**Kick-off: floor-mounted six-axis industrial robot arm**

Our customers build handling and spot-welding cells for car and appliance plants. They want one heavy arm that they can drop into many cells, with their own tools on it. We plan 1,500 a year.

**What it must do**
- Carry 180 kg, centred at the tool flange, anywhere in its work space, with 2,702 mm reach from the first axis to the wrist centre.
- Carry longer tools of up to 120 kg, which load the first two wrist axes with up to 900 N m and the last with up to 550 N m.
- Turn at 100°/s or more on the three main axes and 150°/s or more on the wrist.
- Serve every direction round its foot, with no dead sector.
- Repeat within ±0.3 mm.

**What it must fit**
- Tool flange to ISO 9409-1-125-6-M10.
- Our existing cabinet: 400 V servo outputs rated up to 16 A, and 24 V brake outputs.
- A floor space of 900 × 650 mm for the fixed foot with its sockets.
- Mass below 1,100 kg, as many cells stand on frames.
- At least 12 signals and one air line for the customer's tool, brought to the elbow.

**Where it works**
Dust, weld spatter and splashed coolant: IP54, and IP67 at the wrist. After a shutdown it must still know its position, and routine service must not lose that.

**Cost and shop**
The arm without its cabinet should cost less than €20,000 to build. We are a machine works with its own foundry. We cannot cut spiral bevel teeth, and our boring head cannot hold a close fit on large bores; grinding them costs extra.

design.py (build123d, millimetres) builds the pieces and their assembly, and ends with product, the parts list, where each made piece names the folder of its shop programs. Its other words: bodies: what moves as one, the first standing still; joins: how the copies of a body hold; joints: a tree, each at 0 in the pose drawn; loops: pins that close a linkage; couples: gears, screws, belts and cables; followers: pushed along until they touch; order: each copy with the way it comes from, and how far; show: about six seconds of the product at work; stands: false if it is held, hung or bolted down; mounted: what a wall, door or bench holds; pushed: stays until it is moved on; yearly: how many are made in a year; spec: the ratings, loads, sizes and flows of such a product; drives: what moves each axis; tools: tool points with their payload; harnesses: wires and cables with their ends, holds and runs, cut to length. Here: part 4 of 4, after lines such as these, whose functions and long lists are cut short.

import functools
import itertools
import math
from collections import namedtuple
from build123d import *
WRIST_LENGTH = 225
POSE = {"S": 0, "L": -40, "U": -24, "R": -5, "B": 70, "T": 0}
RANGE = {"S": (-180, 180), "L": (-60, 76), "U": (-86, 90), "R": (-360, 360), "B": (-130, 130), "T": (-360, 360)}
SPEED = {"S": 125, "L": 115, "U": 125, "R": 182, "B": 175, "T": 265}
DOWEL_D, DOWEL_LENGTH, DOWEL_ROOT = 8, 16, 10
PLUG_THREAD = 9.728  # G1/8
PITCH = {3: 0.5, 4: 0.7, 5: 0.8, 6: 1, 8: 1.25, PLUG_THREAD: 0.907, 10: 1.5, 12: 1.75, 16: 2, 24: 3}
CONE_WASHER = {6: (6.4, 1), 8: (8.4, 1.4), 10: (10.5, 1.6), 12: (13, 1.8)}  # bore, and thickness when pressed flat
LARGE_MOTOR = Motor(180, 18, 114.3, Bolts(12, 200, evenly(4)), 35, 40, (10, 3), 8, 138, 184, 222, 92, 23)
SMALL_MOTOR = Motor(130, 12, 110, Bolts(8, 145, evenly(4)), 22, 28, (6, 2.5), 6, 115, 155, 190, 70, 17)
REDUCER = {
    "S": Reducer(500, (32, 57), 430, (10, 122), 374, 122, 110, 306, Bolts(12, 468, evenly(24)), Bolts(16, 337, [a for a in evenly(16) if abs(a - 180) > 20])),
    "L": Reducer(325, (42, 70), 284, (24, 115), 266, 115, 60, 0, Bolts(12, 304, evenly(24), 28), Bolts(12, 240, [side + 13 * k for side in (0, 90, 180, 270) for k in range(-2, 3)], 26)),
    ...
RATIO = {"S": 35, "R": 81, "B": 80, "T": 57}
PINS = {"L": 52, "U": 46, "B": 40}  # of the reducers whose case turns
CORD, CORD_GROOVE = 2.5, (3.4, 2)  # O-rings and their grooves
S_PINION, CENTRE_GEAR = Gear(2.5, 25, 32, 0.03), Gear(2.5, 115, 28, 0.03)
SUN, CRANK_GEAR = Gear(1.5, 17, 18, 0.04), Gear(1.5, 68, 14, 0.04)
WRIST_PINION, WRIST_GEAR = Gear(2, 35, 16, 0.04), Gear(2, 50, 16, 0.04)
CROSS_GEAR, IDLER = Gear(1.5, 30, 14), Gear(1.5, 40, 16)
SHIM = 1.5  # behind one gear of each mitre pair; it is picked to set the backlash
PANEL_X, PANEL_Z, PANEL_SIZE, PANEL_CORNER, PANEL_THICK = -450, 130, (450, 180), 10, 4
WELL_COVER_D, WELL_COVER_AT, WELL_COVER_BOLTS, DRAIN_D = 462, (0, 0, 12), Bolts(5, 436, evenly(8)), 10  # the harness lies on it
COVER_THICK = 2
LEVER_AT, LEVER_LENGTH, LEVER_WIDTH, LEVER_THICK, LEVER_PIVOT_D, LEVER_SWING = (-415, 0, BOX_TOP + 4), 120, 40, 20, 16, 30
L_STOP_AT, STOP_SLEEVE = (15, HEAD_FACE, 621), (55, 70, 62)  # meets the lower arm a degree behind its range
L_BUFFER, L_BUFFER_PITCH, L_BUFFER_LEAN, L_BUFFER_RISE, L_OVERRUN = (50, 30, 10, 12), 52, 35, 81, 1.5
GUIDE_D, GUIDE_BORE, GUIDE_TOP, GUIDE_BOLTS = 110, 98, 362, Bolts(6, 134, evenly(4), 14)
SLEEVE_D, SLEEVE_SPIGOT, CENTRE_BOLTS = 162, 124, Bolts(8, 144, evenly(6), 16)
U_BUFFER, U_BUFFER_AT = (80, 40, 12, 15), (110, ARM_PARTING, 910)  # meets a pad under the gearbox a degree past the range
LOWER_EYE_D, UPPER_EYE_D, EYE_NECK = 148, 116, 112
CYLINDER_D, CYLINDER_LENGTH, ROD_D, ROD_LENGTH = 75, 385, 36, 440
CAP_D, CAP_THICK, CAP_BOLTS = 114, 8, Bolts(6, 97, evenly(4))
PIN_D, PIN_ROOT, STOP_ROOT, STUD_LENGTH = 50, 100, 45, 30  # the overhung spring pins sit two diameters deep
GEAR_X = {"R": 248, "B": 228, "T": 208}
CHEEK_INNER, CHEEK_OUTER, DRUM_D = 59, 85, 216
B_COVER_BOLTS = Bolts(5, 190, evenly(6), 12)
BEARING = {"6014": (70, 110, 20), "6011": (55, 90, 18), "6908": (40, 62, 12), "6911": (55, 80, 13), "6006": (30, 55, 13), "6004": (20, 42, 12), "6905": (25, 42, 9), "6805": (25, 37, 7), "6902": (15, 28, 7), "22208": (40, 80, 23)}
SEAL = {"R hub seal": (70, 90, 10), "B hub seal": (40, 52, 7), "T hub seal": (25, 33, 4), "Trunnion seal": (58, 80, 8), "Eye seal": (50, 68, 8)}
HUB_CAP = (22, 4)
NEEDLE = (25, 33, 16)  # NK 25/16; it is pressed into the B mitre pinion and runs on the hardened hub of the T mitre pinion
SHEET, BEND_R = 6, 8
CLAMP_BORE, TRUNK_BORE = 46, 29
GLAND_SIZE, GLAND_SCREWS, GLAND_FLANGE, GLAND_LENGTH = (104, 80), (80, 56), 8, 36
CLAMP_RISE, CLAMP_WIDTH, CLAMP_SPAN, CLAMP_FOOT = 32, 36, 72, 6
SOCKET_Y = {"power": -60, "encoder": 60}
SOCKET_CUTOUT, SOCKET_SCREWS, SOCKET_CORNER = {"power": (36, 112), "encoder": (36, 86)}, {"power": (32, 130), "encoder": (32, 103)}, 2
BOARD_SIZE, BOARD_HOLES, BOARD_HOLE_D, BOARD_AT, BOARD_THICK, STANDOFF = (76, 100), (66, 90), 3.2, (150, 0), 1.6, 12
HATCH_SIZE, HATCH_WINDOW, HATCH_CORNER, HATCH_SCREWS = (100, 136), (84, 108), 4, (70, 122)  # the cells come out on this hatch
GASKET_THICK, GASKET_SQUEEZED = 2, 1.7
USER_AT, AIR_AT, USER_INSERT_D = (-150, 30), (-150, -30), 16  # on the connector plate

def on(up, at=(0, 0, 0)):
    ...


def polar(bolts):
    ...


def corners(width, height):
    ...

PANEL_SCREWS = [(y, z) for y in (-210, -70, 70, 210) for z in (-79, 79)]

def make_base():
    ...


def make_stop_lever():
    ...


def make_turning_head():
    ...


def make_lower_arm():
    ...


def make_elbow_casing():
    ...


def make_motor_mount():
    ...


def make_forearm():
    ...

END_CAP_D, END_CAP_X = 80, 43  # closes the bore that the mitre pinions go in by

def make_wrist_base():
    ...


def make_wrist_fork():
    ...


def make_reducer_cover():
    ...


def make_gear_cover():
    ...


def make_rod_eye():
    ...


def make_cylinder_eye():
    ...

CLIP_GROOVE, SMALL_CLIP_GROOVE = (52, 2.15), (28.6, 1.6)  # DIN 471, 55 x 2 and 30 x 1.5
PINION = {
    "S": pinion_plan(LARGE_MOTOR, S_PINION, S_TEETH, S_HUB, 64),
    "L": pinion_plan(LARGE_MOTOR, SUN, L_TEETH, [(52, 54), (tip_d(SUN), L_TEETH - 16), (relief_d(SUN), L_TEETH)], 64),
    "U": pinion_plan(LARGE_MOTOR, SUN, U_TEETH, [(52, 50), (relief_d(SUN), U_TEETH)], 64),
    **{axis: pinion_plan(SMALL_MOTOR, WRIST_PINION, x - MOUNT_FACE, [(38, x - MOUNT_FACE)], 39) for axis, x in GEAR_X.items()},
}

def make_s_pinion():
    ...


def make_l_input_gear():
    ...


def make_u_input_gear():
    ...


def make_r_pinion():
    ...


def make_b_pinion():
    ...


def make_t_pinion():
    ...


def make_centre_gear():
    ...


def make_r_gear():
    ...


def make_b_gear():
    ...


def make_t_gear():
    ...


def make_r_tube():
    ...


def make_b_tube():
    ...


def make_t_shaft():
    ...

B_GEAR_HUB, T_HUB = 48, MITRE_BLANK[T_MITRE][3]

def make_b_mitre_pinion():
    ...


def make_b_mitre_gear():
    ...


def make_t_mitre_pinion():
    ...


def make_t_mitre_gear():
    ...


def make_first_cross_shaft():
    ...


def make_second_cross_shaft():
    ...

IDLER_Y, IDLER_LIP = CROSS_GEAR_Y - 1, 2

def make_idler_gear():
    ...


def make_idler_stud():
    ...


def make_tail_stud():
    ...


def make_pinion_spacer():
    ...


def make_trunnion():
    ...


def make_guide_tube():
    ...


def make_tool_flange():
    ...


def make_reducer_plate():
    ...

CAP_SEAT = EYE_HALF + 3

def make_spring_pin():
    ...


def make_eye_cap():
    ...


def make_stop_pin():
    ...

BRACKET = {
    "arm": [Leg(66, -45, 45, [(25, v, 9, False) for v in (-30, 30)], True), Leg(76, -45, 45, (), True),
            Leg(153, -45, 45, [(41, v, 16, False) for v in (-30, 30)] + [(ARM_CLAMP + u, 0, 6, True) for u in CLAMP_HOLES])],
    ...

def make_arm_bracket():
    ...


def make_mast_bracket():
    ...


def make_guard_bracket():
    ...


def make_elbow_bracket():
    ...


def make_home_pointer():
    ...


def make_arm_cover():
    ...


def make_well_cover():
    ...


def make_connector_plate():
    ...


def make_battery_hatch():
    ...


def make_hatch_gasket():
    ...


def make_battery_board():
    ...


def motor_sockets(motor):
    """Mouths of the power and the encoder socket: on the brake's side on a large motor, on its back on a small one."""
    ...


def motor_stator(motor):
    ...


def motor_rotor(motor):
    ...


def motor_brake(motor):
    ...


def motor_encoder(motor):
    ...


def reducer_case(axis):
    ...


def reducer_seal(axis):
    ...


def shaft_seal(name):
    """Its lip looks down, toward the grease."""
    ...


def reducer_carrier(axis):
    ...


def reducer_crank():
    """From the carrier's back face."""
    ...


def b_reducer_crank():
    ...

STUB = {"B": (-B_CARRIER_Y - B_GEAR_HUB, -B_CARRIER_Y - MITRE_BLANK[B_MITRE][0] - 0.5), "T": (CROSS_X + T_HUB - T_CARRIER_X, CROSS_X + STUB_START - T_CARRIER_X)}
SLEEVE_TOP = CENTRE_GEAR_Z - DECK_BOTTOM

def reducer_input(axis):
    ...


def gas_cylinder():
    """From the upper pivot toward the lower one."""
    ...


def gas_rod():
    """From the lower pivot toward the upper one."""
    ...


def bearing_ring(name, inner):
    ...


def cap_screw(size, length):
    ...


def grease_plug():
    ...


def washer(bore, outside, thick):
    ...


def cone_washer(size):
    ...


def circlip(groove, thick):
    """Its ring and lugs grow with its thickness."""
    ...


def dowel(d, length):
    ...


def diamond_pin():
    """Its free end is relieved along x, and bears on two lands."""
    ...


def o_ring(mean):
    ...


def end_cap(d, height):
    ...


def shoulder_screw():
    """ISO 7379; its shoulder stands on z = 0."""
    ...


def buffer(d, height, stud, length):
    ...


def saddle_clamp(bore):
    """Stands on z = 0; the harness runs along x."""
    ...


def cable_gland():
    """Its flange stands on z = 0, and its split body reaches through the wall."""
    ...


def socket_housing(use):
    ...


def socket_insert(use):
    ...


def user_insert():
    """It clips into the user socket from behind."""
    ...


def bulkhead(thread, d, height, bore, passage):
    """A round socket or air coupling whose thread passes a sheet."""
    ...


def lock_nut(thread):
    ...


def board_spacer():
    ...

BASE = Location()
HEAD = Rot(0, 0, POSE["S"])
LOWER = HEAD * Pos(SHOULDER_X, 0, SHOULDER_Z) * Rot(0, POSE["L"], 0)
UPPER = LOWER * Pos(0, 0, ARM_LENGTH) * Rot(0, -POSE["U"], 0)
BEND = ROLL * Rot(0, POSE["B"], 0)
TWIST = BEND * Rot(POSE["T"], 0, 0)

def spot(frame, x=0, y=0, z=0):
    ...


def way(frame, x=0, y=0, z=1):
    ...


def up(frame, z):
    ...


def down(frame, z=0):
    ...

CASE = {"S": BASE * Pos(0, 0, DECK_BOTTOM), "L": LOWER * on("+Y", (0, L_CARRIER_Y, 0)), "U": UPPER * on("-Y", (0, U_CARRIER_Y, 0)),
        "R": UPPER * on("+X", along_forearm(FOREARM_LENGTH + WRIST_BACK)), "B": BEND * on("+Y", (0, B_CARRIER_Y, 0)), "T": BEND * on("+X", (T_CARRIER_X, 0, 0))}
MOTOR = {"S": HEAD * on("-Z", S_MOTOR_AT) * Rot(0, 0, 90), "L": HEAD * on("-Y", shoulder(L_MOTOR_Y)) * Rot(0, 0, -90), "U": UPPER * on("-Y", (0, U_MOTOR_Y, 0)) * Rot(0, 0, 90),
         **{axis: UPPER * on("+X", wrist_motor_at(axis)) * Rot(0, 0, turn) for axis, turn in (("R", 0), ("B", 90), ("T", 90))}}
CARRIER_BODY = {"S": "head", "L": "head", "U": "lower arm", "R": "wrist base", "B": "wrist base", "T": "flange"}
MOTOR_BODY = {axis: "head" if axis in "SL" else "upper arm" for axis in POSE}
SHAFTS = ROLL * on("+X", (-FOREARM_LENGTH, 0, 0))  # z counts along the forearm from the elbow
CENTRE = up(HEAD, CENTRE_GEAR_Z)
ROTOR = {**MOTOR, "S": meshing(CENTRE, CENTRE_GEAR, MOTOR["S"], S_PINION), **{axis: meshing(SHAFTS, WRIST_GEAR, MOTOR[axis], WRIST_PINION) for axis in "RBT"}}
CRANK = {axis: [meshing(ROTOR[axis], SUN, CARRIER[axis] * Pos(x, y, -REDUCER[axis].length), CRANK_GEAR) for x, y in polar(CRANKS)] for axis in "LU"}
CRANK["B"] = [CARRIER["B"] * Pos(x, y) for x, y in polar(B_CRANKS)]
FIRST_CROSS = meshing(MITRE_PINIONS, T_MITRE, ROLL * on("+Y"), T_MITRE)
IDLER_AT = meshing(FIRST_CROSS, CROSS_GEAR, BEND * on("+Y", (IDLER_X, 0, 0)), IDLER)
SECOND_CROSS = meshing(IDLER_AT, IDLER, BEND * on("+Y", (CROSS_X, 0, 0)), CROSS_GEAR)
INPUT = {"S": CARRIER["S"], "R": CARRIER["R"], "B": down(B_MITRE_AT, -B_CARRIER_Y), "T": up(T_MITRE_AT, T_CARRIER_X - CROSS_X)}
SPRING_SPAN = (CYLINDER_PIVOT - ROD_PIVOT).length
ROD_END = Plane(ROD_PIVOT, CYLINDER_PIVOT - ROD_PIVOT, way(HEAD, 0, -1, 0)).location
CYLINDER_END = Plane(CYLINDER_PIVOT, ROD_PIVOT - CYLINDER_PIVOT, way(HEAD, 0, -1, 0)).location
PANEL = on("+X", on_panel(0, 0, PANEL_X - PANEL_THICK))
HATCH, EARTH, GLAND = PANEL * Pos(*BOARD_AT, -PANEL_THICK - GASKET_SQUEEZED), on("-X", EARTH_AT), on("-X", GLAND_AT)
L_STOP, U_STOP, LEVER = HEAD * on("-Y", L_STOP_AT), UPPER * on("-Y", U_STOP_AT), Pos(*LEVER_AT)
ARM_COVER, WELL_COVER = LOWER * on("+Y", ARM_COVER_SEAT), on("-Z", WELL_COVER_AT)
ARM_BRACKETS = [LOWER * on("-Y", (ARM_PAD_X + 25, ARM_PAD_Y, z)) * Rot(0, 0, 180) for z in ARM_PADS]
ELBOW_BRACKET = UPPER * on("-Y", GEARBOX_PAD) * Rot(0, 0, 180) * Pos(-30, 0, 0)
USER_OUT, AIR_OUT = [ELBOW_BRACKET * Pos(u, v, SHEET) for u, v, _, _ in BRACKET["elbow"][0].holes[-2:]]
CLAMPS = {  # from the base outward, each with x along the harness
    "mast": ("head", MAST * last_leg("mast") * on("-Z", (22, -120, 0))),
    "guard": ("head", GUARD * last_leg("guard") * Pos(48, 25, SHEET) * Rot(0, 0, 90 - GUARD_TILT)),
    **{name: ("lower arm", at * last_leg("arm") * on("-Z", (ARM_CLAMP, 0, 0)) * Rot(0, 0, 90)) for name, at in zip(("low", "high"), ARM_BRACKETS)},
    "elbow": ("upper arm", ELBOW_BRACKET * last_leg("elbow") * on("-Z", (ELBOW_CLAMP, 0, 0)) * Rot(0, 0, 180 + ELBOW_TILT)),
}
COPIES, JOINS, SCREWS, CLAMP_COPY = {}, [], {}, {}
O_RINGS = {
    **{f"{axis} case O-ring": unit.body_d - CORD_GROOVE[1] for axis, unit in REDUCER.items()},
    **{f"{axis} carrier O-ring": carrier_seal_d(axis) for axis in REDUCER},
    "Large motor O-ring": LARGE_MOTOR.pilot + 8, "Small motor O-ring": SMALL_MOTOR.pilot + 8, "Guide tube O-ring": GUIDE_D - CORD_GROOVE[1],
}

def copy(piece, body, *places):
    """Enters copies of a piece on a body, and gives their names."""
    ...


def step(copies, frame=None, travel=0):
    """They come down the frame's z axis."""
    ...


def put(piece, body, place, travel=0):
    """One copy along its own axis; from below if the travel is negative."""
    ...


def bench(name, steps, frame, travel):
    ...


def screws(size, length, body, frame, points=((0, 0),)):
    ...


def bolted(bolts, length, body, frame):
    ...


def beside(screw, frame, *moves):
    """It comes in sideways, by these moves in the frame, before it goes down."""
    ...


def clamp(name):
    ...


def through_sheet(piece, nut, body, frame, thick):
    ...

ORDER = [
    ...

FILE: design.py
    *[s for body, at in (("spring rod", ROD_END), ("spring cylinder", CYLINDER_END)) for s in (put("Eye cap", body, at, 30), bolted(CAP_BOLTS, 16, body, up(at, CAP_SEAT)))],
    # harness fittings
    *[s for at in ARM_BRACKETS for s in (step(copy("Arm bracket", "lower arm", at), at * on("+X"), 170),
                                         beside(screws(8, 16, "lower arm", up(at, SHEET), [h[:2] for h in BRACKET["arm"][0].holes]), LOWER, (0, 0, 100), (-160, 0, 0)))],
    *bench("elbow bracket", [
        put("Elbow bracket", "upper arm", ELBOW_BRACKET),
        *through_sheet("User socket", "User socket nut", "upper arm", USER_OUT, SHEET),
        *through_sheet("Air coupling", "Air coupling nut", "upper arm", AIR_OUT, SHEET),
    ], ELBOW_BRACKET, 70),
    screws(6, 16, "upper arm", ELBOW_BRACKET * Pos(30, 0, SHEET), corners(36, 36)),
    *[s for name in ("low", "high", "elbow") for s in clamp(name)],
    put("Cable gland", "base", GLAND, 220),
    screws(6, 20, "base", up(GLAND, GLAND_FLANGE), corners(*GLAND_SCREWS)) | {"travel": 200},
    put("Earth lock washer", "base", EARTH, 200),
    put("Earth screw", "base", up(EARTH, 1.6), 200),
    put("Well cover", "base", WELL_COVER, 20),
    bolted(WELL_COVER_BOLTS, 10, "base", up(WELL_COVER, COVER_THICK)),
    *bench("connector plate", [
        put("Connector plate", "base", PANEL),
        *[s for use, kind in (("power", "Power socket"), ("encoder", "Socket")) for at in [PANEL * on("-Z", (SOCKET_Y[use], 0, 0))]
          for s in (step(copy(f"{kind} housing", "base", at) + copy(f"{kind} insert", "base", at), at, 15), screws(4, 8, "base", up(at, 4), corners(*SOCKET_SCREWS[use])))],
        *through_sheet("User socket", "User socket nut", "base", PANEL * on("-Z", (*USER_AT, 0)), PANEL_THICK),
        *through_sheet("Air coupling", "Air coupling nut", "base", PANEL * on("-Z", (*AIR_AT, 0)), PANEL_THICK),
    ], down(PANEL), 50),
    screws(6, 12, "base", down(PANEL), PANEL_SCREWS),
    put("Hatch gasket", "base", PANEL * Pos(*BOARD_AT, -GASKET_THICK), -10),
    *bench("battery hatch", [
        put("Battery hatch", "base", HATCH),
        step(copy("Board spacer", "base", *[HATCH * Pos(u, v, PANEL_THICK) for u, v in corners(*BOARD_HOLES)]), HATCH, 10),
        put("Battery board", "base", up(HATCH, PANEL_THICK + STANDOFF), 10),
        screws(3, 6, "base", up(HATCH, PANEL_THICK + STANDOFF + BOARD_THICK), corners(*BOARD_HOLES)),
    ], down(HATCH), 50),
    screws(4, 10, "base", down(HATCH), corners(*HATCH_SCREWS)),
]


def placed(piece, part):
    return [place * part for _, place in COPIES[piece]]


if __name__ == "__main__":
    assembly = Compound(children=[
        *placed("Base", make_base()),  # Base
        *placed("Centre gear", make_centre_gear()),  # Centre gear
        *placed("Turning head", make_turning_head()),  # Turning head
        *placed("Guide tube", make_guide_tube()),  # Guide tube
        *placed("S pinion", make_s_pinion()),  # S pinion
        *placed("Mast bracket", make_mast_bracket()),  # Mast bracket
        *placed("Guard bracket", make_guard_bracket()),  # Guard bracket
        *placed("Home pointer", make_home_pointer()),  # Home pointer
        *placed("Stop lever", make_stop_lever()),  # Stop lever
        *placed("Lower arm", make_lower_arm()),  # Lower arm
        *placed("Arm cover", make_arm_cover()),  # Arm cover
        *placed("L input gear", make_l_input_gear()),  # L input gear
        *placed("Stop pin", make_stop_pin()),  # Stop pin
        *placed("Elbow casing", make_elbow_casing()),  # Elbow casing
        *placed("U input gear", make_u_input_gear()),  # U input gear
        *placed("Forearm", make_forearm()),  # Forearm
        *placed("R gear", make_r_gear()),  # R gear
        *placed("B gear", make_b_gear()),  # B gear
        *placed("T gear", make_t_gear()),  # T gear
        *placed("Tail stud", make_tail_stud()),  # Tail stud
        *placed("Motor mount", make_motor_mount()),  # Motor mount
        *placed("R pinion", make_r_pinion()),  # R pinion
        *placed("B pinion", make_b_pinion()),  # B pinion
        *placed("T pinion", make_t_pinion()),  # T pinion
        *placed("T shaft", make_t_shaft()),  # T shaft
        *placed("B tube", make_b_tube()),  # B tube
        *placed("R tube", make_r_tube()),  # R tube
        *placed("B mitre pinion", make_b_mitre_pinion()),  # B mitre pinion
        *placed("T mitre pinion", make_t_mitre_pinion()),  # T mitre pinion
        *placed("Pinion spacer", make_pinion_spacer()),  # Pinion spacer
        *placed("T mitre gear", make_t_mitre_gear()),  # T mitre gear
        *placed("Wrist base", make_wrist_base()),  # Wrist base
        *placed("Wrist fork", make_wrist_fork()),  # Wrist fork
        *placed("B mitre gear", make_b_mitre_gear()),  # B mitre gear
        *placed("Reducer cover", make_reducer_cover()),  # Reducer cover
        *placed("Trunnion", make_trunnion()),  # Trunnion
        *placed("First cross shaft", make_first_cross_shaft()),  # First cross shaft
        *placed("Second cross shaft", make_second_cross_shaft()),  # Second cross shaft
        *placed("Idler gear", make_idler_gear()),  # Idler gear
        *placed("Idler stud", make_idler_stud()),  # Idler stud
        *placed("Gear cover", make_gear_cover()),  # Gear cover
        *placed("Reducer plate", make_reducer_plate()),  # Reducer plate
        *placed("Tool flange", make_tool_flange()),  # Tool flange
        *placed("Spring pin", make_spring_pin()),  # Spring pin
        *placed("Rod eye", make_rod_eye()),  # Rod eye
        *placed("Cylinder eye", make_cylinder_eye()),  # Cylinder eye
        *placed("Eye cap", make_eye_cap()),  # Eye cap
        *placed("Arm bracket", make_arm_bracket()),  # Arm bracket
        *placed("Elbow bracket", make_elbow_bracket()),  # Elbow bracket
        *placed("Well cover", make_well_cover()),  # Well cover
        *placed("Connector plate", make_connector_plate()),  # Connector plate
        *placed("Hatch gasket", make_hatch_gasket()),  # Hatch gasket
        *placed("Battery hatch", make_battery_hatch()),  # Battery hatch
        *placed("Battery board", make_battery_board()),  # Battery board
        *placed("Large motor stator", motor_stator(LARGE_MOTOR)),  # Large motor stator
        *placed("Large motor brake", motor_brake(LARGE_MOTOR)),  # Large motor brake
        *placed("Large motor encoder", motor_encoder(LARGE_MOTOR)),  # Large motor encoder
        *placed("Large motor rotor", motor_rotor(LARGE_MOTOR)),  # Large motor rotor
        *placed("Small motor stator", motor_stator(SMALL_MOTOR)),  # Small motor stator
        *placed("Small motor brake", motor_brake(SMALL_MOTOR)),  # Small motor brake
        *placed("Small motor encoder", motor_encoder(SMALL_MOTOR)),  # Small motor encoder
        *placed("Small motor rotor", motor_rotor(SMALL_MOTOR)),  # Small motor rotor
        *placed("S reducer case", reducer_case("S")),  # S reducer case
        *placed("S reducer seal", reducer_seal("S")),  # S reducer seal
        *placed("S reducer carrier", reducer_carrier("S")),  # S reducer carrier
        *placed("S reducer input", reducer_input("S")),  # S reducer input
        *placed("L reducer case", reducer_case("L")),  # L reducer case
        *placed("L reducer seal", reducer_seal("L")),  # L reducer seal
        *placed("L reducer carrier", reducer_carrier("L")),  # L reducer carrier
        *placed("L reducer crank", reducer_crank()),  # L reducer crank
        *placed("U reducer case", reducer_case("U")),  # U reducer case
        *placed("U reducer seal", reducer_seal("U")),  # U reducer seal
        *placed("U reducer carrier", reducer_carrier("U")),  # U reducer carrier
        *placed("U reducer crank", reducer_crank()),  # U reducer crank
        *placed("R reducer case", reducer_case("R")),  # R reducer case
        *placed("R reducer seal", reducer_seal("R")),  # R reducer seal
        *placed("R reducer carrier", reducer_carrier("R")),  # R reducer carrier
        *placed("R reducer input", reducer_input("R")),  # R reducer input
        *placed("B reducer case", reducer_case("B")),  # B reducer case
        *placed("B reducer seal", reducer_seal("B")),  # B reducer seal
        *placed("B reducer carrier", reducer_carrier("B")),  # B reducer carrier
        *placed("B reducer input", reducer_input("B")),  # B reducer input
        *placed("T reducer case", reducer_case("T")),  # T reducer case
        *placed("T reducer seal", reducer_seal("T")),  # T reducer seal
        *placed("T reducer carrier", reducer_carrier("T")),  # T reducer carrier
        *placed("T reducer input", reducer_input("T")),  # T reducer input
        *placed("Bearing 6014 inner", bearing_ring("6014", inner=True)),  # Bearing 6014 inner
        *placed("Bearing 6014 outer", bearing_ring("6014", inner=False)),  # Bearing 6014 outer
        *placed("Bearing 6011 inner", bearing_ring("6011", inner=True)),  # Bearing 6011 inner
        *placed("Bearing 6011 outer", bearing_ring("6011", inner=False)),  # Bearing 6011 outer
        *placed("Bearing 6908 inner", bearing_ring("6908", inner=True)),  # Bearing 6908 inner
        *placed("Bearing 6908 outer", bearing_ring("6908", inner=False)),  # Bearing 6908 outer
        *placed("Bearing 6805 inner", bearing_ring("6805", inner=True)),  # Bearing 6805 inner
        *placed("Bearing 6805 outer", bearing_ring("6805", inner=False)),  # Bearing 6805 outer
        *placed("Bearing 6905 inner", bearing_ring("6905", inner=True)),  # Bearing 6905 inner
        *placed("Bearing 6905 outer", bearing_ring("6905", inner=False)),  # Bearing 6905 outer
        *placed("Needle bearing", washer(*NEEDLE)),  # Needle bearing
        *placed("Bearing 6902 inner", bearing_ring("6902", inner=True)),  # Bearing 6902 inner
        *placed("Bearing 6902 outer", bearing_ring("6902", inner=False)),  # Bearing 6902 outer
        *placed("Bearing 6004 inner", bearing_ring("6004", inner=True)),  # Bearing 6004 inner
        *placed("Bearing 6004 outer", bearing_ring("6004", inner=False)),  # Bearing 6004 outer
        *placed("Bearing 6911 inner", bearing_ring("6911", inner=True)),  # Bearing 6911 inner
        *placed("Bearing 6911 outer", bearing_ring("6911", inner=False)),  # Bearing 6911 outer
        *placed("Bearing 6006 inner", bearing_ring("6006", inner=True)),  # Bearing 6006 inner
        *placed("Bearing 6006 outer", bearing_ring("6006", inner=False)),  # Bearing 6006 outer
        *placed("Bearing 22208 inner", bearing_ring("22208", inner=True)),  # Bearing 22208 inner
        *placed("Bearing 22208 outer", bearing_ring("22208", inner=False)),  # Bearing 22208 outer
        *placed("Cone washer M8", cone_washer(8)),  # Cone washer M8
        *placed("Cone washer M12", cone_washer(12)),  # Cone washer M12
        *placed("Grease plug", grease_plug()),  # Grease plug
        *placed("Harness clamp", saddle_clamp(CLAMP_BORE)),  # Harness clamp
        *placed("Stop sleeve", washer(*STOP_SLEEVE)),  # Stop sleeve
        *placed("U buffer", buffer(*U_BUFFER)),  # U buffer
        *placed("L buffer", buffer(*L_BUFFER)),  # L buffer
        *placed("Shoulder screw", shoulder_screw()),  # Shoulder screw
        *placed("Cone washer M6", cone_washer(6)),  # Cone washer M6
        *placed("End cap", end_cap(END_CAP_D, 8)),  # End cap
        *placed("Hub cap", end_cap(*HUB_CAP)),  # Hub cap
        *placed("R hub seal", shaft_seal("R hub seal")),  # R hub seal
        *placed("B hub seal", shaft_seal("B hub seal")),  # B hub seal
        *placed("T hub seal", shaft_seal("T hub seal")),  # T hub seal
        *placed("Shim", washer(17.1, 24, SHIM)),  # Shim
        *placed("B reducer crank", b_reducer_crank()),  # B reducer crank
        *placed("Wide washer M6", washer(6.4, 18, 1.6)),  # Wide washer M6
        *placed("Trunnion seal", shaft_seal("Trunnion seal")),  # Trunnion seal
        *placed("Circlip", circlip(CLIP_GROOVE, 2)),  # Circlip
        *placed("Small circlip", circlip(SMALL_CLIP_GROOVE, 1.5)),  # Small circlip
        *placed("Washer M8", washer(8.4, 16, 1.6)),  # Washer M8
        *placed("Washer M10", washer(10.5, 20, 2)),  # Washer M10
        *placed("Dowel", dowel(DOWEL_D, DOWEL_LENGTH)),  # Dowel
        *placed("Diamond pin", diamond_pin()),  # Diamond pin
        *placed("Cone washer M10", cone_washer(10)),  # Cone washer M10
        *placed("Gas spring cylinder", gas_cylinder()),  # Gas spring cylinder
        *placed("Gas spring rod", gas_rod()),  # Gas spring rod
        *placed("Eye seal", shaft_seal("Eye seal")),  # Eye seal
        *placed("End washer", washer(13.5, 44, 4)),  # End washer
        *placed("User socket", bulkhead(20, 23, 22, 19, passage=USER_INSERT_D)),  # User socket
        *placed("User socket insert", user_insert()),  # User socket insert
        *placed("User socket nut", lock_nut(20)),  # User socket nut
        *placed("Air coupling", bulkhead(14, 15, 18, 8, passage=6)),  # Air coupling
        *placed("Air coupling nut", lock_nut(14)),  # Air coupling nut
        *placed("Cable gland", cable_gland()),  # Cable gland
        *placed("Earth lock washer", washer(6.4, 11, 1.6)),  # Earth lock washer
        *placed("Earth screw", cap_screw(6, 12)),  # Earth screw
        *placed("Power socket housing", socket_housing("power")),  # Power socket housing
        *placed("Power socket insert", socket_insert("power")),  # Power socket insert
        *placed("Socket housing", socket_housing("encoder")),  # Socket housing
        *placed("Socket insert", socket_insert("encoder")),  # Socket insert
        *placed("Board spacer", board_spacer()),  # Board spacer
        *placed("S case O-ring", o_ring(O_RINGS["S case O-ring"])),  # S case O-ring
        *placed("S carrier O-ring", o_ring(O_RINGS["S carrier O-ring"])),  # S carrier O-ring
        *placed("Guide tube O-ring", o_ring(O_RINGS["Guide tube O-ring"])),  # Guide tube O-ring
        *placed("Large motor O-ring", o_ring(O_RINGS["Large motor O-ring"])),  # Large motor O-ring
        *placed("L case O-ring", o_ring(O_RINGS["L case O-ring"])),  # L case O-ring
        *placed("L carrier O-ring", o_ring(O_RINGS["L carrier O-ring"])),  # L carrier O-ring
        *placed("U case O-ring", o_ring(O_RINGS["U case O-ring"])),  # U case O-ring
        *placed("U carrier O-ring", o_ring(O_RINGS["U carrier O-ring"])),  # U carrier O-ring
        *placed("Small motor O-ring", o_ring(O_RINGS["Small motor O-ring"])),  # Small motor O-ring
        *placed("R case O-ring", o_ring(O_RINGS["R case O-ring"])),  # R case O-ring
        *placed("R carrier O-ring", o_ring(O_RINGS["R carrier O-ring"])),  # R carrier O-ring
        *placed("B case O-ring", o_ring(O_RINGS["B case O-ring"])),  # B case O-ring
        *placed("B carrier O-ring", o_ring(O_RINGS["B carrier O-ring"])),  # B carrier O-ring
        *placed("T case O-ring", o_ring(O_RINGS["T case O-ring"])),  # T case O-ring
        *placed("T carrier O-ring", o_ring(O_RINGS["T carrier O-ring"])),  # T carrier O-ring
        *placed("Screw M3x6", cap_screw(3, 6)),  # Screw M3x6
        *placed("Screw M4x8", cap_screw(4, 8)),  # Screw M4x8
        *placed("Screw M4x10", cap_screw(4, 10)),  # Screw M4x10
        *placed("Screw M5x10", cap_screw(5, 10)),  # Screw M5x10
        *placed("Screw M5x30", cap_screw(5, 30)),  # Screw M5x30
        *placed("Screw M6x12", cap_screw(6, 12)),  # Screw M6x12
        *placed("Screw M6x16", cap_screw(6, 16)),  # Screw M6x16
        *placed("Screw M6x20", cap_screw(6, 20)),  # Screw M6x20
        *placed("Screw M6x25", cap_screw(6, 25)),  # Screw M6x25
        *placed("Screw M6x30", cap_screw(6, 30)),  # Screw M6x30
        *placed("Screw M8x16", cap_screw(8, 16)),  # Screw M8x16
        *placed("Screw M8x25", cap_screw(8, 25)),  # Screw M8x25
        *placed("Screw M8x30", cap_screw(8, 30)),  # Screw M8x30
        *placed("Screw M8x35", cap_screw(8, 35)),  # Screw M8x35
        *placed("Screw M8x40", cap_screw(8, 40)),  # Screw M8x40
        *placed("Screw M10x25", cap_screw(10, 25)),  # Screw M10x25
        *placed("Screw M10x35", cap_screw(10, 35)),  # Screw M10x35
        *placed("Screw M10x40", cap_screw(10, 40)),  # Screw M10x40
        *placed("Screw M10x45", cap_screw(10, 45)),  # Screw M10x45
        *placed("Screw M10x50", cap_screw(10, 50)),  # Screw M10x50
        *placed("Screw M10x90", cap_screw(10, 90)),  # Screw M10x90
        *placed("Screw M12x25", cap_screw(12, 25)),  # Screw M12x25
        *placed("Screw M12x40", cap_screw(12, 40)),  # Screw M12x40
        *placed("Screw M12x45", cap_screw(12, 45)),  # Screw M12x45
        *placed("Screw M12x60", cap_screw(12, 60)),  # Screw M12x60
        *placed("Screw M12x80", cap_screw(12, 80)),  # Screw M12x80
        *placed("Screw M16x70", cap_screw(16, 70)),  # Screw M16x70
        *placed("Screw M16x150", cap_screw(16, 150)),  # Screw M16x150
    ])

BLUE, BLACK = "#1266d6 paint", "black paint"
MADE = {
    "Base": ("cast iron", BLUE),
    **dict.fromkeys(("Turning head", "Lower arm", "Wrist base", "Wrist fork", "Rod eye", "Cylinder eye"), ("ductile iron", BLUE)),
    **dict.fromkeys(("Elbow casing", "Motor mount", "Forearm", "Reducer cover", "Gear cover"), ("aluminium A356", BLUE)),
    **dict.fromkeys(("S pinion", "L input gear", "U input gear", "R pinion", "B pinion", "T pinion", "Centre gear", "R gear", "B gear", "T gear", "B mitre pinion", "B mitre gear", "T mitre pinion", "T mitre gear",
                     "First cross shaft", "Second cross shaft", "Idler gear"), ("case-hardening steel 16MnCr5", "steel")),
    **dict.fromkeys(("R tube", "B tube", "T shaft", "Spring pin", "Trunnion", "Idler stud", "Tail stud"), ("alloy steel 42CrMo4", "steel")),
    "Guide tube": ("aluminium 6061-T6", "aluminium"),
    "Eye cap": ("aluminium 6061-T6", BLUE),
    **dict.fromkeys(("Reducer plate", "Stop lever"), ("structural steel S355", BLUE)),
    "Tool flange": ("steel C45", "brass"),  # yellow zinc
    "Stop pin": ("alloy steel 42CrMo4", "brass"),  # yellow zinc
    "Hatch gasket": ("rubber NBR", "black rubber"),
    **dict.fromkeys(("Connector plate", "Battery hatch", "Arm cover", "Well cover"), ("mild steel S235", BLUE)),
    **dict.fromkeys(("Arm bracket", "Mast bracket", "Guard bracket", "Elbow bracket", "Home pointer"), ("mild steel S235", BLACK)),
    "Battery board": ("FR4", "green plastic"),
    "Pinion spacer": ("structural steel S355", "steel"),
}


def thread(d, z0, z1, male=False, at=(0, 0), pitch=None):
    return {"male": male, "d": d, "pitch": pitch or PITCH[d], "from": [*at, z0], "to": [*at, z1]}


def threads(bolts, z, sign):
    return [thread(bolts.size, z, z + sign * bolts.tapped, at=p) for p in polar(bolts) if bolts.tapped]


def motor_pieces(kind, size, sold_as, grams):
    pieces = {f"{kind} {part}": {"bought": sold_as, "finish": finish, "grams": mass} for part, finish, mass in zip(("stator", "rotor", "brake", "encoder"), (BLACK, "steel", BLACK, "black plastic"), grams)}
    pieces[f"{kind} rotor"]["threads"] = [thread(size.screw, size.reach, size.reach - 20)]
    return pieces


def reducer_pieces(axis, sold_as, case, carrier, moving):
    unit, common = REDUCER[axis], {"bought": sold_as, "material": "steel", "finish": "steel"}
    inner = threads(CENTRE_BOLTS, SLEEVE_TOP, -1) if axis == "S" else [thread(6, STUB[axis][1], STUB[axis][1] + (-14 if axis == "B" else 14))] if axis in STUB else []
    return {
        f"{axis} reducer case": {**common, "finish": BLUE, "grams": case, "threads": threads(B_COVER_BOLTS if axis == "B" else unit.case_bolts, -unit.flange[1], 1)},
        f"{axis} reducer carrier": {**common, "finish": BLUE if axis in "SRB" else "steel", "grams": carrier, "threads": threads(unit.carrier_bolts, 0, -1) + threads(GUIDE_BOLTS, -unit.length, 1) * (axis == "S")},
        **({f"{axis} reducer crank": {**common, "grams": moving}} if axis in PINS else {}),
        **({f"{axis} reducer input": {**common, "grams": moving, "threads": inner}} if axis in INPUT else {}),
        f"{axis} reducer seal": {"bought": sold_as, "material": "rubber NBR", "finish": "black rubber", "grams": round(unit.carrier_d / 3)},
    }

def bearing_pieces(name):
    bore, outside, width = BEARING[name]
    kind = "spherical roller bearing" if name == "22208" else "sealed ball bearing" if name == "6004" else "open ball bearing"
    sold_as = f"{kind} {name} C3, {bore} x {outside} x {width}"
    grams = 0.0042 * (outside**2 - bore**2) * width
    return {f"Bearing {name} {ring_}": {"bought": sold_as, "material": "steel", "finish": "steel", "grams": round(share * grams)} for ring_, share in (("inner", 0.35), ("outer", 0.65))}


PAINTED_OVER = {(4, 8), (5, 30), (6, 16), (6, 30), (8, 40), (10, 35), (10, 40), (10, 50), (12, 45), (12, 60), (12, 80), (16, 70)}  # screws whose heads take the top coat
GAS_SPRING = "nitrogen gas spring 15 kN extended, 24 kN closed, 75 mm tube, 36 mm rod, 311 mm stroke, with filling valve"
POWER_SOCKET = "heavy-duty modular bulkhead socket size 24B with gasket, 500 V, crimp contacts 12 x 40 A, 12 x 16 A and 12 x 10 A, first-mating earth on its frame"
SOCKET = "heavy-duty bulkhead socket size 16B with gasket, 40 gilt crimp contacts, 250 V 10 A, earthed housing"
USER_SOCKET = "M23 bulkhead socket with clip-in insert, 17 crimp contacts"
BOUGHT = {
    **motor_pieces("Large motor", LARGE_MOTOR, "AC servo motor 400 V 4.4 kW 16 A, 28 N m, 71 at peak, 4000 rpm at most, with shaft seal, 24 V brake and absolute encoder", (12500, 6000, 3600, 400)),
    **motor_pieces("Small motor", SMALL_MOTOR, "AC servo motor 400 V 1.8 kW 8.4 A, 11.5 N m, 28 at peak, 4000 rpm at most, with shaft seal, 24 V brake and absolute encoder", (5000, 2200, 1600, 200)),
    **reducer_pieces("S", "hollow cycloidal reducer 3100 N m, 35:1, with main bearings, sealed below", 44000, 48000, 4500),
    **reducer_pieces("L", "cycloidal reducer 4900 N m, 52 pins, with main bearings", 13000, 40000, 1300),
    **reducer_pieces("U", "cycloidal reducer 3720 N m, 46 pins, with main bearings", 13000, 27000, 1300),
    **reducer_pieces("R", "hollow cycloidal reducer 1000 N m, 81:1, with main bearings, sealed and greased", 5000, 7500, 800),
    **reducer_pieces("B", "cycloidal reducer 1000 N m, 80:1, with main bearings", 6000, 6000, 300),
    **reducer_pieces("T", "cycloidal reducer 620 N m, 57:1, with main bearings", 3600, 3300, 250),
    **{piece: entry for name in BEARING for piece, entry in bearing_pieces(name).items()},
    "Needle bearing": {"bought": "needle roller bearing NK 25/16 without inner ring, 25 x 33 x 16", "material": "steel", "finish": "steel", "grams": 33},
    **{name: {"bought": f"ISO4762 M{size}x{length} class 12.9 with locking patch" + ", zinc flake" * bright, "finish": BLUE if (size, length) in PAINTED_OVER else "zinc steel" if bright else "blackened steel"}
       for name, (size, length) in SCREWS.items() for bright in [(size, length) == (12, 40)]},
    **{name: {"bought": f"ORING {mean - CORD:g}x{CORD}", "material": "rubber NBR"} for name, mean in O_RINGS.items()},
    "Gas spring cylinder": {"bought": GAS_SPRING, "material": "steel", "finish": BLACK, "grams": 7000, "threads": [thread(24, EYE_NECK, EYE_NECK - STUD_LENGTH, True)]},
    "Gas spring rod": {"bought": GAS_SPRING, "material": "steel", "finish": "chrome", "grams": 3800, "threads": [thread(24, EYE_NECK, EYE_NECK - STUD_LENGTH, True)]},
    **{name: {"bought": f"lip seal {bore} x {outside} x {width}", "material": "rubber FKM" if "hub" in name else "rubber NBR", "finish": "black rubber", "grams": round(0.001 * (outside**2 - bore**2) * width)}
       for name, (bore, outside, width) in SEAL.items()},
    "Circlip": {"bought": "circlip DIN 471 55 x 2", "material": "spring steel", "finish": "blackened steel", "grams": 11, "flexible": True},
    "Small circlip": {"bought": "circlip DIN 471 30 x 1.5", "material": "spring steel", "finish": "blackened steel", "grams": 3.3, "flexible": True},
    **{f"Cone washer M{size}": {"bought": f"conical lock washer JIS B 1251 for M{size} cap screws", "material": "steel", "finish": "blackened steel", "grams": grams} for size, grams in zip(CONE_WASHER, (0.35, 0.8, 1.4, 1.7))},
    "End cap": {"bought": "gearbox end cap 80 x 8, rubber on steel", "material": "steel", "finish": "black rubber", "grams": 45},
    "Hub cap": {"bought": "gearbox end cap 22 x 4, rubber on steel", "material": "steel", "finish": "black rubber", "grams": 4},
    "Shim": {"bought": "shim DIN 988 17 x 24, 1.3 to 1.7 thick", "material": "steel", "finish": "steel", "grams": 2.6},
    "Shoulder screw": {"bought": "shoulder screw ISO 7379 16 x 20, M12", "material": "steel", "finish": "blackened steel", "grams": 80, "threads": [thread(12, 0, -18, True)]},
    "Washer M10": {"bought": "ISO7089 M10 hardened 300 HV", "finish": BLUE},
    "End washer": {"bought": "washer DIN 440 M12, 44 x 4", "material": "steel", "finish": "zinc steel", "grams": 43},
    "Wide washer M6": {"bought": "washer DIN 9021 M6, 18 x 1.6", "material": "steel", "finish": "zinc steel", "grams": 3},
    "Earth lock washer": {"bought": "serrated lock washer DIN 6798 M6", "material": "steel", "finish": "zinc steel", "grams": 1},
    "Earth screw": {"bought": "ISO4762 M6x12"},
    "Washer M8": {"bought": "ISO7089 M8"},
    "Dowel": {"bought": "ISO2338 8x16"},
    "Diamond pin": {"bought": "hardened diamond locating pin, shank 8 m6 x 10, collar 10 x 1.5, head 7.97 x 4.5", "material": "steel", "finish": "steel", "grams": 6},
    "Grease plug": {"bought": "screw plug DIN 908 G1/8 with sealing ring", "material": "steel", "finish": "zinc steel", "grams": 8, "threads": [thread(PLUG_THREAD, 0, -8, True)]},
    "Stop sleeve": {"bought": "urethane tube 55 x 70 x 62", "material": "TPU", "finish": "#b8a880 plastic", "grams": 110},
    **{name: {"bought": f"solid urethane buffer {d} x {height}, 95 Shore A, on a steel disc with M{stud} stud", "material": "TPU", "finish": "#8fb4e8 plastic", "grams": grams, "threads": [thread(stud, 0, -length, True)]}
       for name, (d, height, stud, length), grams in (("U buffer", U_BUFFER, 350), ("L buffer", L_BUFFER, 110))},
    "Harness clamp": {"bought": f"hinged saddle clamp {CLAMP_BORE} mm", "material": "aluminium", "finish": "aluminium", "grams": 150},
    "Cable gland": {"bought": "split flange cable gland IP65 with gasket, gel insert and strain relief", "material": "aluminium", "finish": "aluminium", "grams": 280},
    "Power socket housing": {"bought": POWER_SOCKET, "material": "aluminium", "finish": "grey paint", "grams": 165},
    "Power socket insert": {"bought": POWER_SOCKET, "material": "PC", "finish": "light grey plastic", "grams": 190},
    "Socket housing": {"bought": SOCKET, "material": "aluminium", "finish": "grey paint", "grams": 130},
    "Socket insert": {"bought": SOCKET, "material": "PC", "finish": "light grey plastic", "grams": 110},
    "User socket": {"bought": USER_SOCKET, "material": "brass", "finish": "nickel", "grams": 50, "threads": [thread(20, 0, -14, True, pitch=1.5)]},
    "User socket insert": {"bought": USER_SOCKET, "material": "PBT-GF30", "finish": "black plastic", "grams": 10},
    "User socket nut": {"bought": "lock nut M20 x 1.5", "material": "brass", "finish": "nickel", "grams": 8, "threads": [thread(20, 0, 4, pitch=1.5)]},
    "Air coupling": {"bought": "bulkhead push-in coupling for 8 mm hose", "material": "brass", "finish": "nickel", "grams": 25, "threads": [thread(14, 0, -14, True, pitch=1)]},
    "Air coupling nut": {"bought": "lock nut M14 x 1", "material": "brass", "finish": "nickel", "grams": 5, "threads": [thread(14, 0, 4, pitch=1)]},
    "Board spacer": {"bought": "hexagon spacer M3 x 12, male and female", "material": "brass", "finish": "brass", "grams": 2, "threads": [thread(3, 0, -PANEL_THICK, True), thread(3, STANDOFF, STANDOFF - 7)]},
}


def hinge(name, parent, frame, body=None, **more):
    return {"name": name, "type": "hinge", "on": parent, "moves": body or name, "at": spot(frame), "axis": way(frame), **more}


def main_axis(axis, parent, body, frame):
    return hinge(axis, parent, frame, body, range=[limit - POSE[axis] for limit in RANGE[axis]])


def geared(follows, drive, ratio, follower, driver, **more):
    return {"follows": follows, "drive": drive, "ratio": ratio, "between": [follower, driver], **more}


def drive(axis, kind, number, rated, peak, **more):
    return {"joint": axis, "by": [f"{kind} motor stator-{number}", f"{kind} motor rotor-{number}"], "rated": rated, "peak": peak, "speed": SPEED[axis], "brake": True, **more}


BODIES = {}
for piece_, entries in COPIES.items():
    for number_, (body_, _) in enumerate(entries, 1):
        BODIES.setdefault(body_, []).append(f"{piece_}-{number_}")


# ================================================================ harness
MOTOR_BRAKE = dict(zip(POSE, [f"{kind} motor brake-{k}" for kind in ("Large", "Small") for k in (1, 2, 3)]))
ANGLED = {"S": way(HEAD, 0.5, 0, -1), "L": way(HEAD, -1, 0.45, 0), "U": way(UPPER, -0.5, -1, 0)}  # the large motors take angled plugs


def end(piece, by, frame, **more):
    return {"on": piece, "by": by, "at": spot(frame), "out": way(frame), **more}


def motor_ends(axis):
    size = PINION[axis].motor
    more = {"keyed": f"coding of axis {axis}", **({"exit": ANGLED[axis]} if axis in ANGLED else {})}
    return {f"{axis}_{use}": end(MOTOR_BRAKE[axis], f"M{size.plug} {pins}", MOTOR[axis] * mouth, **more) for (use, pins), mouth in zip((("power", 6), ("encoder", 8)), motor_sockets(size))}


def motor_wires(k, axis):
    """Loose fine-stranded wires, which bear the twist of the S axis."""
    size, amps, module = (4, 16, "main") if PINION[axis].motor is LARGE_MOTOR else (1.5, 8.4, "wrist")
    phases = [*((f"{axis}_{phase}", colour, amps) for phase, colour in zip("UVW", ("red", "white", "black"))), ("PE", "green-yellow", 0)]
    wires = [(net, f"{module}.{4 * (k % 3) + pin}", size, colour, load) for pin, (net, colour, load) in enumerate(phases, 1)]
    wires += [(f"{axis}_BRAKE", f"brakes.{2 * k + 1}", 0.75, "brown", 1), (f"{axis}_BRAKE_0V", f"brakes.{2 * k + 2}", 0.75, "blue", 1)]
    return [[net, contact, f"{axis}_power.{pin}", f"{mm2} mm2 flex PTFE 600 V {colour}", load] for pin, (net, contact, mm2, colour, load) in enumerate(wires, 1)]


def encoder_cores(axis):
    """Supply pair, data pair, the screen's drain wire, and battery pair."""
    return [(f"{axis}_5V", "red", 0.15), (f"{axis}_0V", "black", 0.15), (f"{axis}_DATA+", "blue", 0.02), (f"{axis}_DATA-", "white", 0.02), (f"{axis}_SCREEN", "green", 0), (f"BAT_{axis}", "orange", 0.001), ("GND", "grey", 0.001)]


def encoder_cable(k, axis):
    cores = [[net, str(7 * k + pin), str(pin), colour, load] for pin, (net, colour, load) in enumerate(encoder_cores(axis), 1)]
    return {"kind": "4x2x0.2 screened twisted-pair torsion robot cable", "d": 5.8, "from": "encoder_strip", "to": f"{axis}_encoder", "cores": cores}


def encoder_tails(k, axis):
    """Past the jacket's end the battery pair goes to the board and the rest to the socket, one core to a contact."""
    contacts = [f"encoder.{5 * k + pin}" for pin in range(1, 6)] + [f"battery.{2 * k + pin}" for pin in (1, 2)]
    return [[net, f"encoder_strip.{7 * k + pin}", contact, f"AWG24 {colour}", load] for pin, ((net, colour, load), contact) in enumerate(zip(encoder_cores(axis), contacts), 1)]


def run(start, length, frame, points, stop, cover=None):
    return {"via": [start, length, *[spot(frame, *p) for p in points], stop], **({"cover": cover} if cover else {})}


# Rails, all from the cabinet: 400 V three-phase from one servo amplifier for each motor (16 A on S, L and U, 8.4 A on R, B and T),
# and 24 V 1 A from one brake output for each, on the power socket; 5 V 0.15 A and a serial pair for each encoder on the encoder
# socket. The battery board keeps the encoders' turn counts at 3.6 V. The cabinet's stop circuit cuts amplifiers and brakes.
# Its breaker guards the cables, and each amplifier trips on overload. Each motor and the base have an earth wire of their own.
# Sixteen user cores and one air hose run from the connector plate to the elbow.
CONDUIT = "grey conduit 34"
POWER_MODULES = [("main", 20, 40), ("wrist", -15, 16), ("brakes", -42, 10)]  # place in the socket, and the rating of a contact
HARNESS = {
    "name": "Main",
    "after": "Earth screw-1",
    "ends": {
        **{name: end("Power socket housing-1", "heavy-duty 12", PANEL * Pos(SOCKET_Y["power"], z, 8), drawn="Power socket insert-1", amps=amps, keyed="coding pins") for name, z, amps in POWER_MODULES},
        "frame": end("Power socket insert-1", "ferrule", PANEL * Pos(SOCKET_Y["power"] - 10, 48, 8)),
        "encoder": end("Socket housing-1", "heavy-duty 40", PANEL * Pos(SOCKET_Y["encoder"], 0, 8), drawn="Socket insert-1", amps=10, keyed="coding pins"),
        "encoder_strip": {"by": "strip", "at": [-360, 45, 90], "along": [-1, 1, 0]},
        "earth": end("Earth screw-1", "ring M6", EARTH * on("-Y"), row=way(EARTH)),
        "battery": {"board": "Battery board-1", "ref": "J1"},
        "user_in": end("User socket-2", "M23 17", PANEL * Pos(*USER_AT, 14), drawn="User socket insert-2"),
        "air_in": end("Air coupling-2", "fitting", PANEL * Pos(*AIR_AT, 14)),
        "user_out": end("User socket-1", "M23 17", down(USER_OUT, -14), drawn="User socket insert-1"),
        "air_out": end("Air coupling-1", "fitting", down(AIR_OUT, -14)),
        **{name: entry for axis in POSE for name, entry in motor_ends(axis).items()},
    },
    "holds": {
        "base": {"by": "Cable gland-1", "at": spot(GLAND, z=GLAND_FLANGE - GLAND_LENGTH / 2), "along": way(GLAND, z=-1)},
        **{name: {"by": CLAMP_COPY[name], "at": spot(at, 0, 0, CLAMP_RISE), "along": way(at, 1, 0, 0)} for name, (_, at) in CLAMPS.items()},
        "S_fork": {"at": spot(HEAD, -110, -145, 490), "along": way(HEAD, -1, -0.3, 0.8)},
        "L_fork": {"at": spot(HEAD, 190, 325, 480), "along": way(HEAD, 1, 0.3, 0.2)},
        "U_fork": {"at": spot(UPPER, -65, 270, 200), "along": way(UPPER, 0.4, 1, -0.2)},
    },
    "runs": [
        *[run(name, 240, BASE, [(-365, -85, z)], "base", "sleeve") for name, z in (("main", 165), ("wrist", 105), ("brakes", 60))],
        *[run(name, 280, BASE, [(-365, -135, z)], "base") for name, z in (("user_in", 165), ("air_in", 85))],
        run("encoder_strip", 115, BASE, [], "base"),
        run("earth", 270, BASE, [(-340, -120, 150), (-370, -130, 200)], "frame"),
        run("encoder", 130, BASE, [], "encoder_strip", "sleeve"),
        run("battery", 240, BASE, [(-375, 135, 140), (-350, 150, 100), (-390, 110, 80)], "encoder_strip", "braid"),
        # The trunk lies loose in a coil round the S axis, which winds and unwinds as the head turns.
        run("base", 1200, BASE, [(-170, -45, 85), (-90, -135, 55), (40, -150, 45), (140, -60, 45), (130, 70, 45), (40, 120, 45), (-25, 70, 65), (-10, 10, 140), (0, 0, 300)], "mast"),
        run("mast", 270, HEAD, [(-8, -15, 470), (-30, -70, 490), (-65, -125, 475)], "S_fork", "grey sleeve"),
        run("mast", 455, HEAD, [(25, 25, 470), (65, 85, 455), (115, 180, 460), (128, 260, 462)], "L_fork", "grey sleeve"),
        run("mast", 750, HEAD, [(-10, -10, 530), (-30, -100, 575), (-60, -190, 540), (-75, -240, 460), (-35, -268, 395), (50, -262, 388)], "guard", CONDUIT),
        run("guard", 670, HEAD, [(250, -245, 490), (305, -240, 600), (250, -228, 730)], "low", CONDUIT),
        run("low", 485, LOWER, [], "high", CONDUIT),
        run("high", 648, LOWER, [(5, -240, 1000), (10, -275, 1180), (5, -235, 1325)], "elbow", CONDUIT),
        run("elbow", 420, UPPER, [(-115, 0, 215), (-105, 150, 205)], "U_fork", "sleeve"),
        *[run(f"{axis}_fork", length, BASE, [], f"{axis}_power", "sleeve") for axis, length in zip(ANGLED, (140, 160, 140))],
        *[run(f"{axis}_fork", length, BASE, [], f"{axis}_encoder") for axis, length in zip(ANGLED, (120, 120, 172))],
        run("elbow", 225, UPPER, [(-118, -10, 225)], "R_power", "sleeve"),
        run("elbow", 252, UPPER, [(-126, -10, 205)], "R_encoder"),
        *[run("elbow", length, UPPER, [(-135, -45, 250), (-190, y / 2, 345), (-135, y, 420)], name, "sleeve" if "power" in name else None)
          for name, y, length in (("B_power", 44, 440), ("B_encoder", 90, 475), ("T_power", -90, 430), ("T_encoder", -44, 410))],
        *[run("elbow", length, UPPER, [(-70, -30, z)], name) for name, length, z in (("user_out", 195, 230), ("air_out", 202, 190))],
    ],
    "wires": [
        *[wire for k, axis in enumerate(POSE) for wire in motor_wires(k, axis)],
        ["PE", "frame.1", "earth.1", "4 mm2 flex green-yellow"],
        *[wire for k, axis in enumerate(POSE) for wire in encoder_tails(k, axis)],
    ],
    "cables": [
        *[encoder_cable(k, axis) for k, axis in enumerate(POSE)],
        {"kind": "17x0.2 screened torsion robot cable", "d": 8, "from": "user_in", "to": "user_out", "cores": [[f"USER{n}", str(n), str(n), "black", 1] for n in range(1, 17)] + [["USER_SCREEN", "17", "17", "green", 0]]},
        {"kind": "PU hose 8x5", "d": 8, "from": "air_in", "to": "air_out"},
    ],
}

product = {
    "name": "Six-axis industrial robot, 180 kg, 2702 mm",
    "yearly": 1500,
    "pieces": {**{name: {"folder": name.lower().replace(" ", "_"), "material": material, "finish": finish} for name, (material, finish) in MADE.items()}, **BOUGHT},
    "bodies": BODIES,
    "joins": JOINS,  # liquid gasket also closes the screwed joints of gear cover, trunnion, reducer plate, motor mount, forearm and connector plate
    # The controller keeps the ranges; a mechanical stop stands one or two degrees past each end of S, L and U.
    "joints": [
        main_axis("S", "base", "head", CASE["S"]),
        main_axis("L", "head", "lower arm", CASE["L"]),
        main_axis("U", "lower arm", "upper arm", CASE["U"]),
        main_axis("R", "upper arm", "wrist base", CASE["R"]),
        main_axis("B", "wrist base", "fork", BEND * on("+Y")),
        main_axis("T", "fork", "flange", CASE["T"]),
        *[hinge(f"{axis} motor", MOTOR_BODY[axis], ROTOR[axis]) for axis in POSE],
        hinge("S input", "head", CENTRE),
        *[hinge(f"{axis} crank {k}", CARRIER_BODY[axis], at) for axis in PINS for k, at in enumerate(CRANK[axis], 1)],
        hinge("R input", "upper arm", up(SHAFTS, GEAR_X["R"])),
        hinge("B shaft", "upper arm", up(SHAFTS, GEAR_X["B"])),
        hinge("T shaft", "upper arm", up(SHAFTS, GEAR_X["T"])),
        hinge("B input", "wrist base", INPUT["B"]),
        hinge("first cross shaft", "wrist base", up(FIRST_CROSS, T_HUB)),
        hinge("idler", "fork", up(IDLER_AT, IDLER_Y)),
        hinge("second cross shaft", "fork", up(SECOND_CROSS, CHEEK_INNER)),
        hinge("T input", "fork", INPUT["T"]),
        hinge("stop lever", "base", LEVER, range=[-LEVER_SWING, LEVER_SWING]),
        hinge("spring pivot", "lower arm", CYLINDER_END, "spring cylinder"),
        {"name": "spring stroke", "type": "slide", "on": "spring cylinder", "moves": "spring rod", "at": spot(CYLINDER_END, EYE_NECK + CYLINDER_LENGTH), "axis": way(CYLINDER_END, 1, 0, 0),
         "range": [2 * EYE_NECK + ROD_LENGTH + limit - SPRING_SPAN for limit in (14, CYLINDER_LENGTH - 60)]},
    ],
    "loops": [{"between": ["spring rod", "head"], "at": spot(ROD_END), "axis": way(ROD_END)}],
    "followers": [{"joint": "stop lever", "between": ["Stop lever-1", "Turning head-1"], "pushed": True}],
    "couples": [
        geared("S input", "S", -RATIO["S"], "S reducer input-1", "S reducer carrier-1", unit=True),
        geared("S motor", "S input", CENTRE_GEAR.teeth / S_PINION.teeth, "S pinion-1", "Centre gear-1"),
        *[geared(f"{axis} crank {k}", axis, PINS[axis], f"{axis} reducer crank-{k}", f"{axis} reducer case-1", unit=True) for axis in PINS for k, _ in enumerate(CRANK[axis], 1)],
        geared("L motor", "L crank 1", CRANK_GEAR.teeth / SUN.teeth, "L input gear-1", "L reducer crank-1"),
        geared("U motor", "U crank 1", -CRANK_GEAR.teeth / SUN.teeth - 1 / PINS["U"], "U input gear-1", "U reducer crank-1"),
        geared("R input", "R", RATIO["R"], "R reducer input-1", "R reducer carrier-1", unit=True),
        geared("B input", "B crank 1", -RATIO["B"] / PINS["B"], "B reducer input-1", "B reducer crank-1", unit=True),
        geared("B shaft", "B input", -1, "B mitre pinion-1", "B mitre gear-1"),  # the angle of R adds to it
        geared("T input", "T", RATIO["T"], "T reducer input-1", "T reducer carrier-1", unit=True),
        geared("second cross shaft", "T input", -1, "T mitre gear-2", "T mitre gear-3"),
        geared("idler", "second cross shaft", -CROSS_GEAR.teeth / IDLER.teeth, "Idler gear-1", "Second cross shaft-1"),
        geared("first cross shaft", "idler", -IDLER.teeth / CROSS_GEAR.teeth, "First cross shaft-1", "Idler gear-1"),  # the angle of B adds to it
        geared("T shaft", "first cross shaft", 1, "T mitre pinion-1", "T mitre gear-1"),  # the angle of R adds to it
        *[geared(f"{axis} motor", shaft, -WRIST_GEAR.teeth / WRIST_PINION.teeth, f"{axis} pinion-1", f"{axis} gear-1") for axis, shaft in (("R", "R input"), ("B", "B shaft"), ("T", "T shaft"))],
    ],
    # Motor torque x ratio x 0.85, or the reducer's rating where that is lower.
    "drives": [
        drive("S", "Large", 1, 3100, 7800),  # 161:1
        drive("L", "Large", 2, 4900, 12250),  # 208:1; at full stretch the gas spring carries 5300 of the 9000 N m
        drive("U", "Large", 3, 3720, 9300),  # 185:1
        drive("R", "Small", 1, 1000, 2500),  # 116:1
        drive("B", "Small", 2, 1000, 2500, **{"with": "R"}),  # 114:1
        drive("T", "Small", 3, 618, 1200, **{"with": "B"}),  # 81:1; its motor turns with R as well as with B
    ],
    "tools": [{"on": "Tool flange-1", "at": spot(TWIST, WRIST_LENGTH), "payload_kg": 180}],
    "harnesses": [HARNESS],
    "order": ORDER,
    "show": [
        {"move": {"S": -45, "L": 60, "U": 10, "B": -12}, "seconds": 1.4},
        {"move": {"S": -45, "L": 85, "U": 15, "B": -32, "T": 90}, "seconds": 0.9},
        {"move": {"S": 20, "L": 40, "U": 45, "R": 90, "B": -20, "T": 180}, "seconds": 1.4},
        {"move": {"S": 70, "L": 70, "U": 20, "R": 5, "B": -12, "T": -60}, "seconds": 1.3},
        {"move": dict.fromkeys(POSE, 0), "seconds": 1.4},
    ],
    "stands": False,
    "mounted": ["Base-1"],  # on eight M20 anchors, which belong to the floor
    "spec": {
        "grams": 970000,
        "ip": 54,  # the wrist is IP67
        "mates": [["Tool flange-1", "PCD 125"]],
        "loads": [{"on": "Tool flange-1", "newtons": 1770, "way": [0, 0, -1], "at": spot(TWIST, WRIST_LENGTH)}],
        "flows": [{"of": "air", "bar": 5, "in": spot(PANEL, *AIR_AT, -4), "out": spot(AIR_OUT, z=4), "bore": 5}],
    },
}
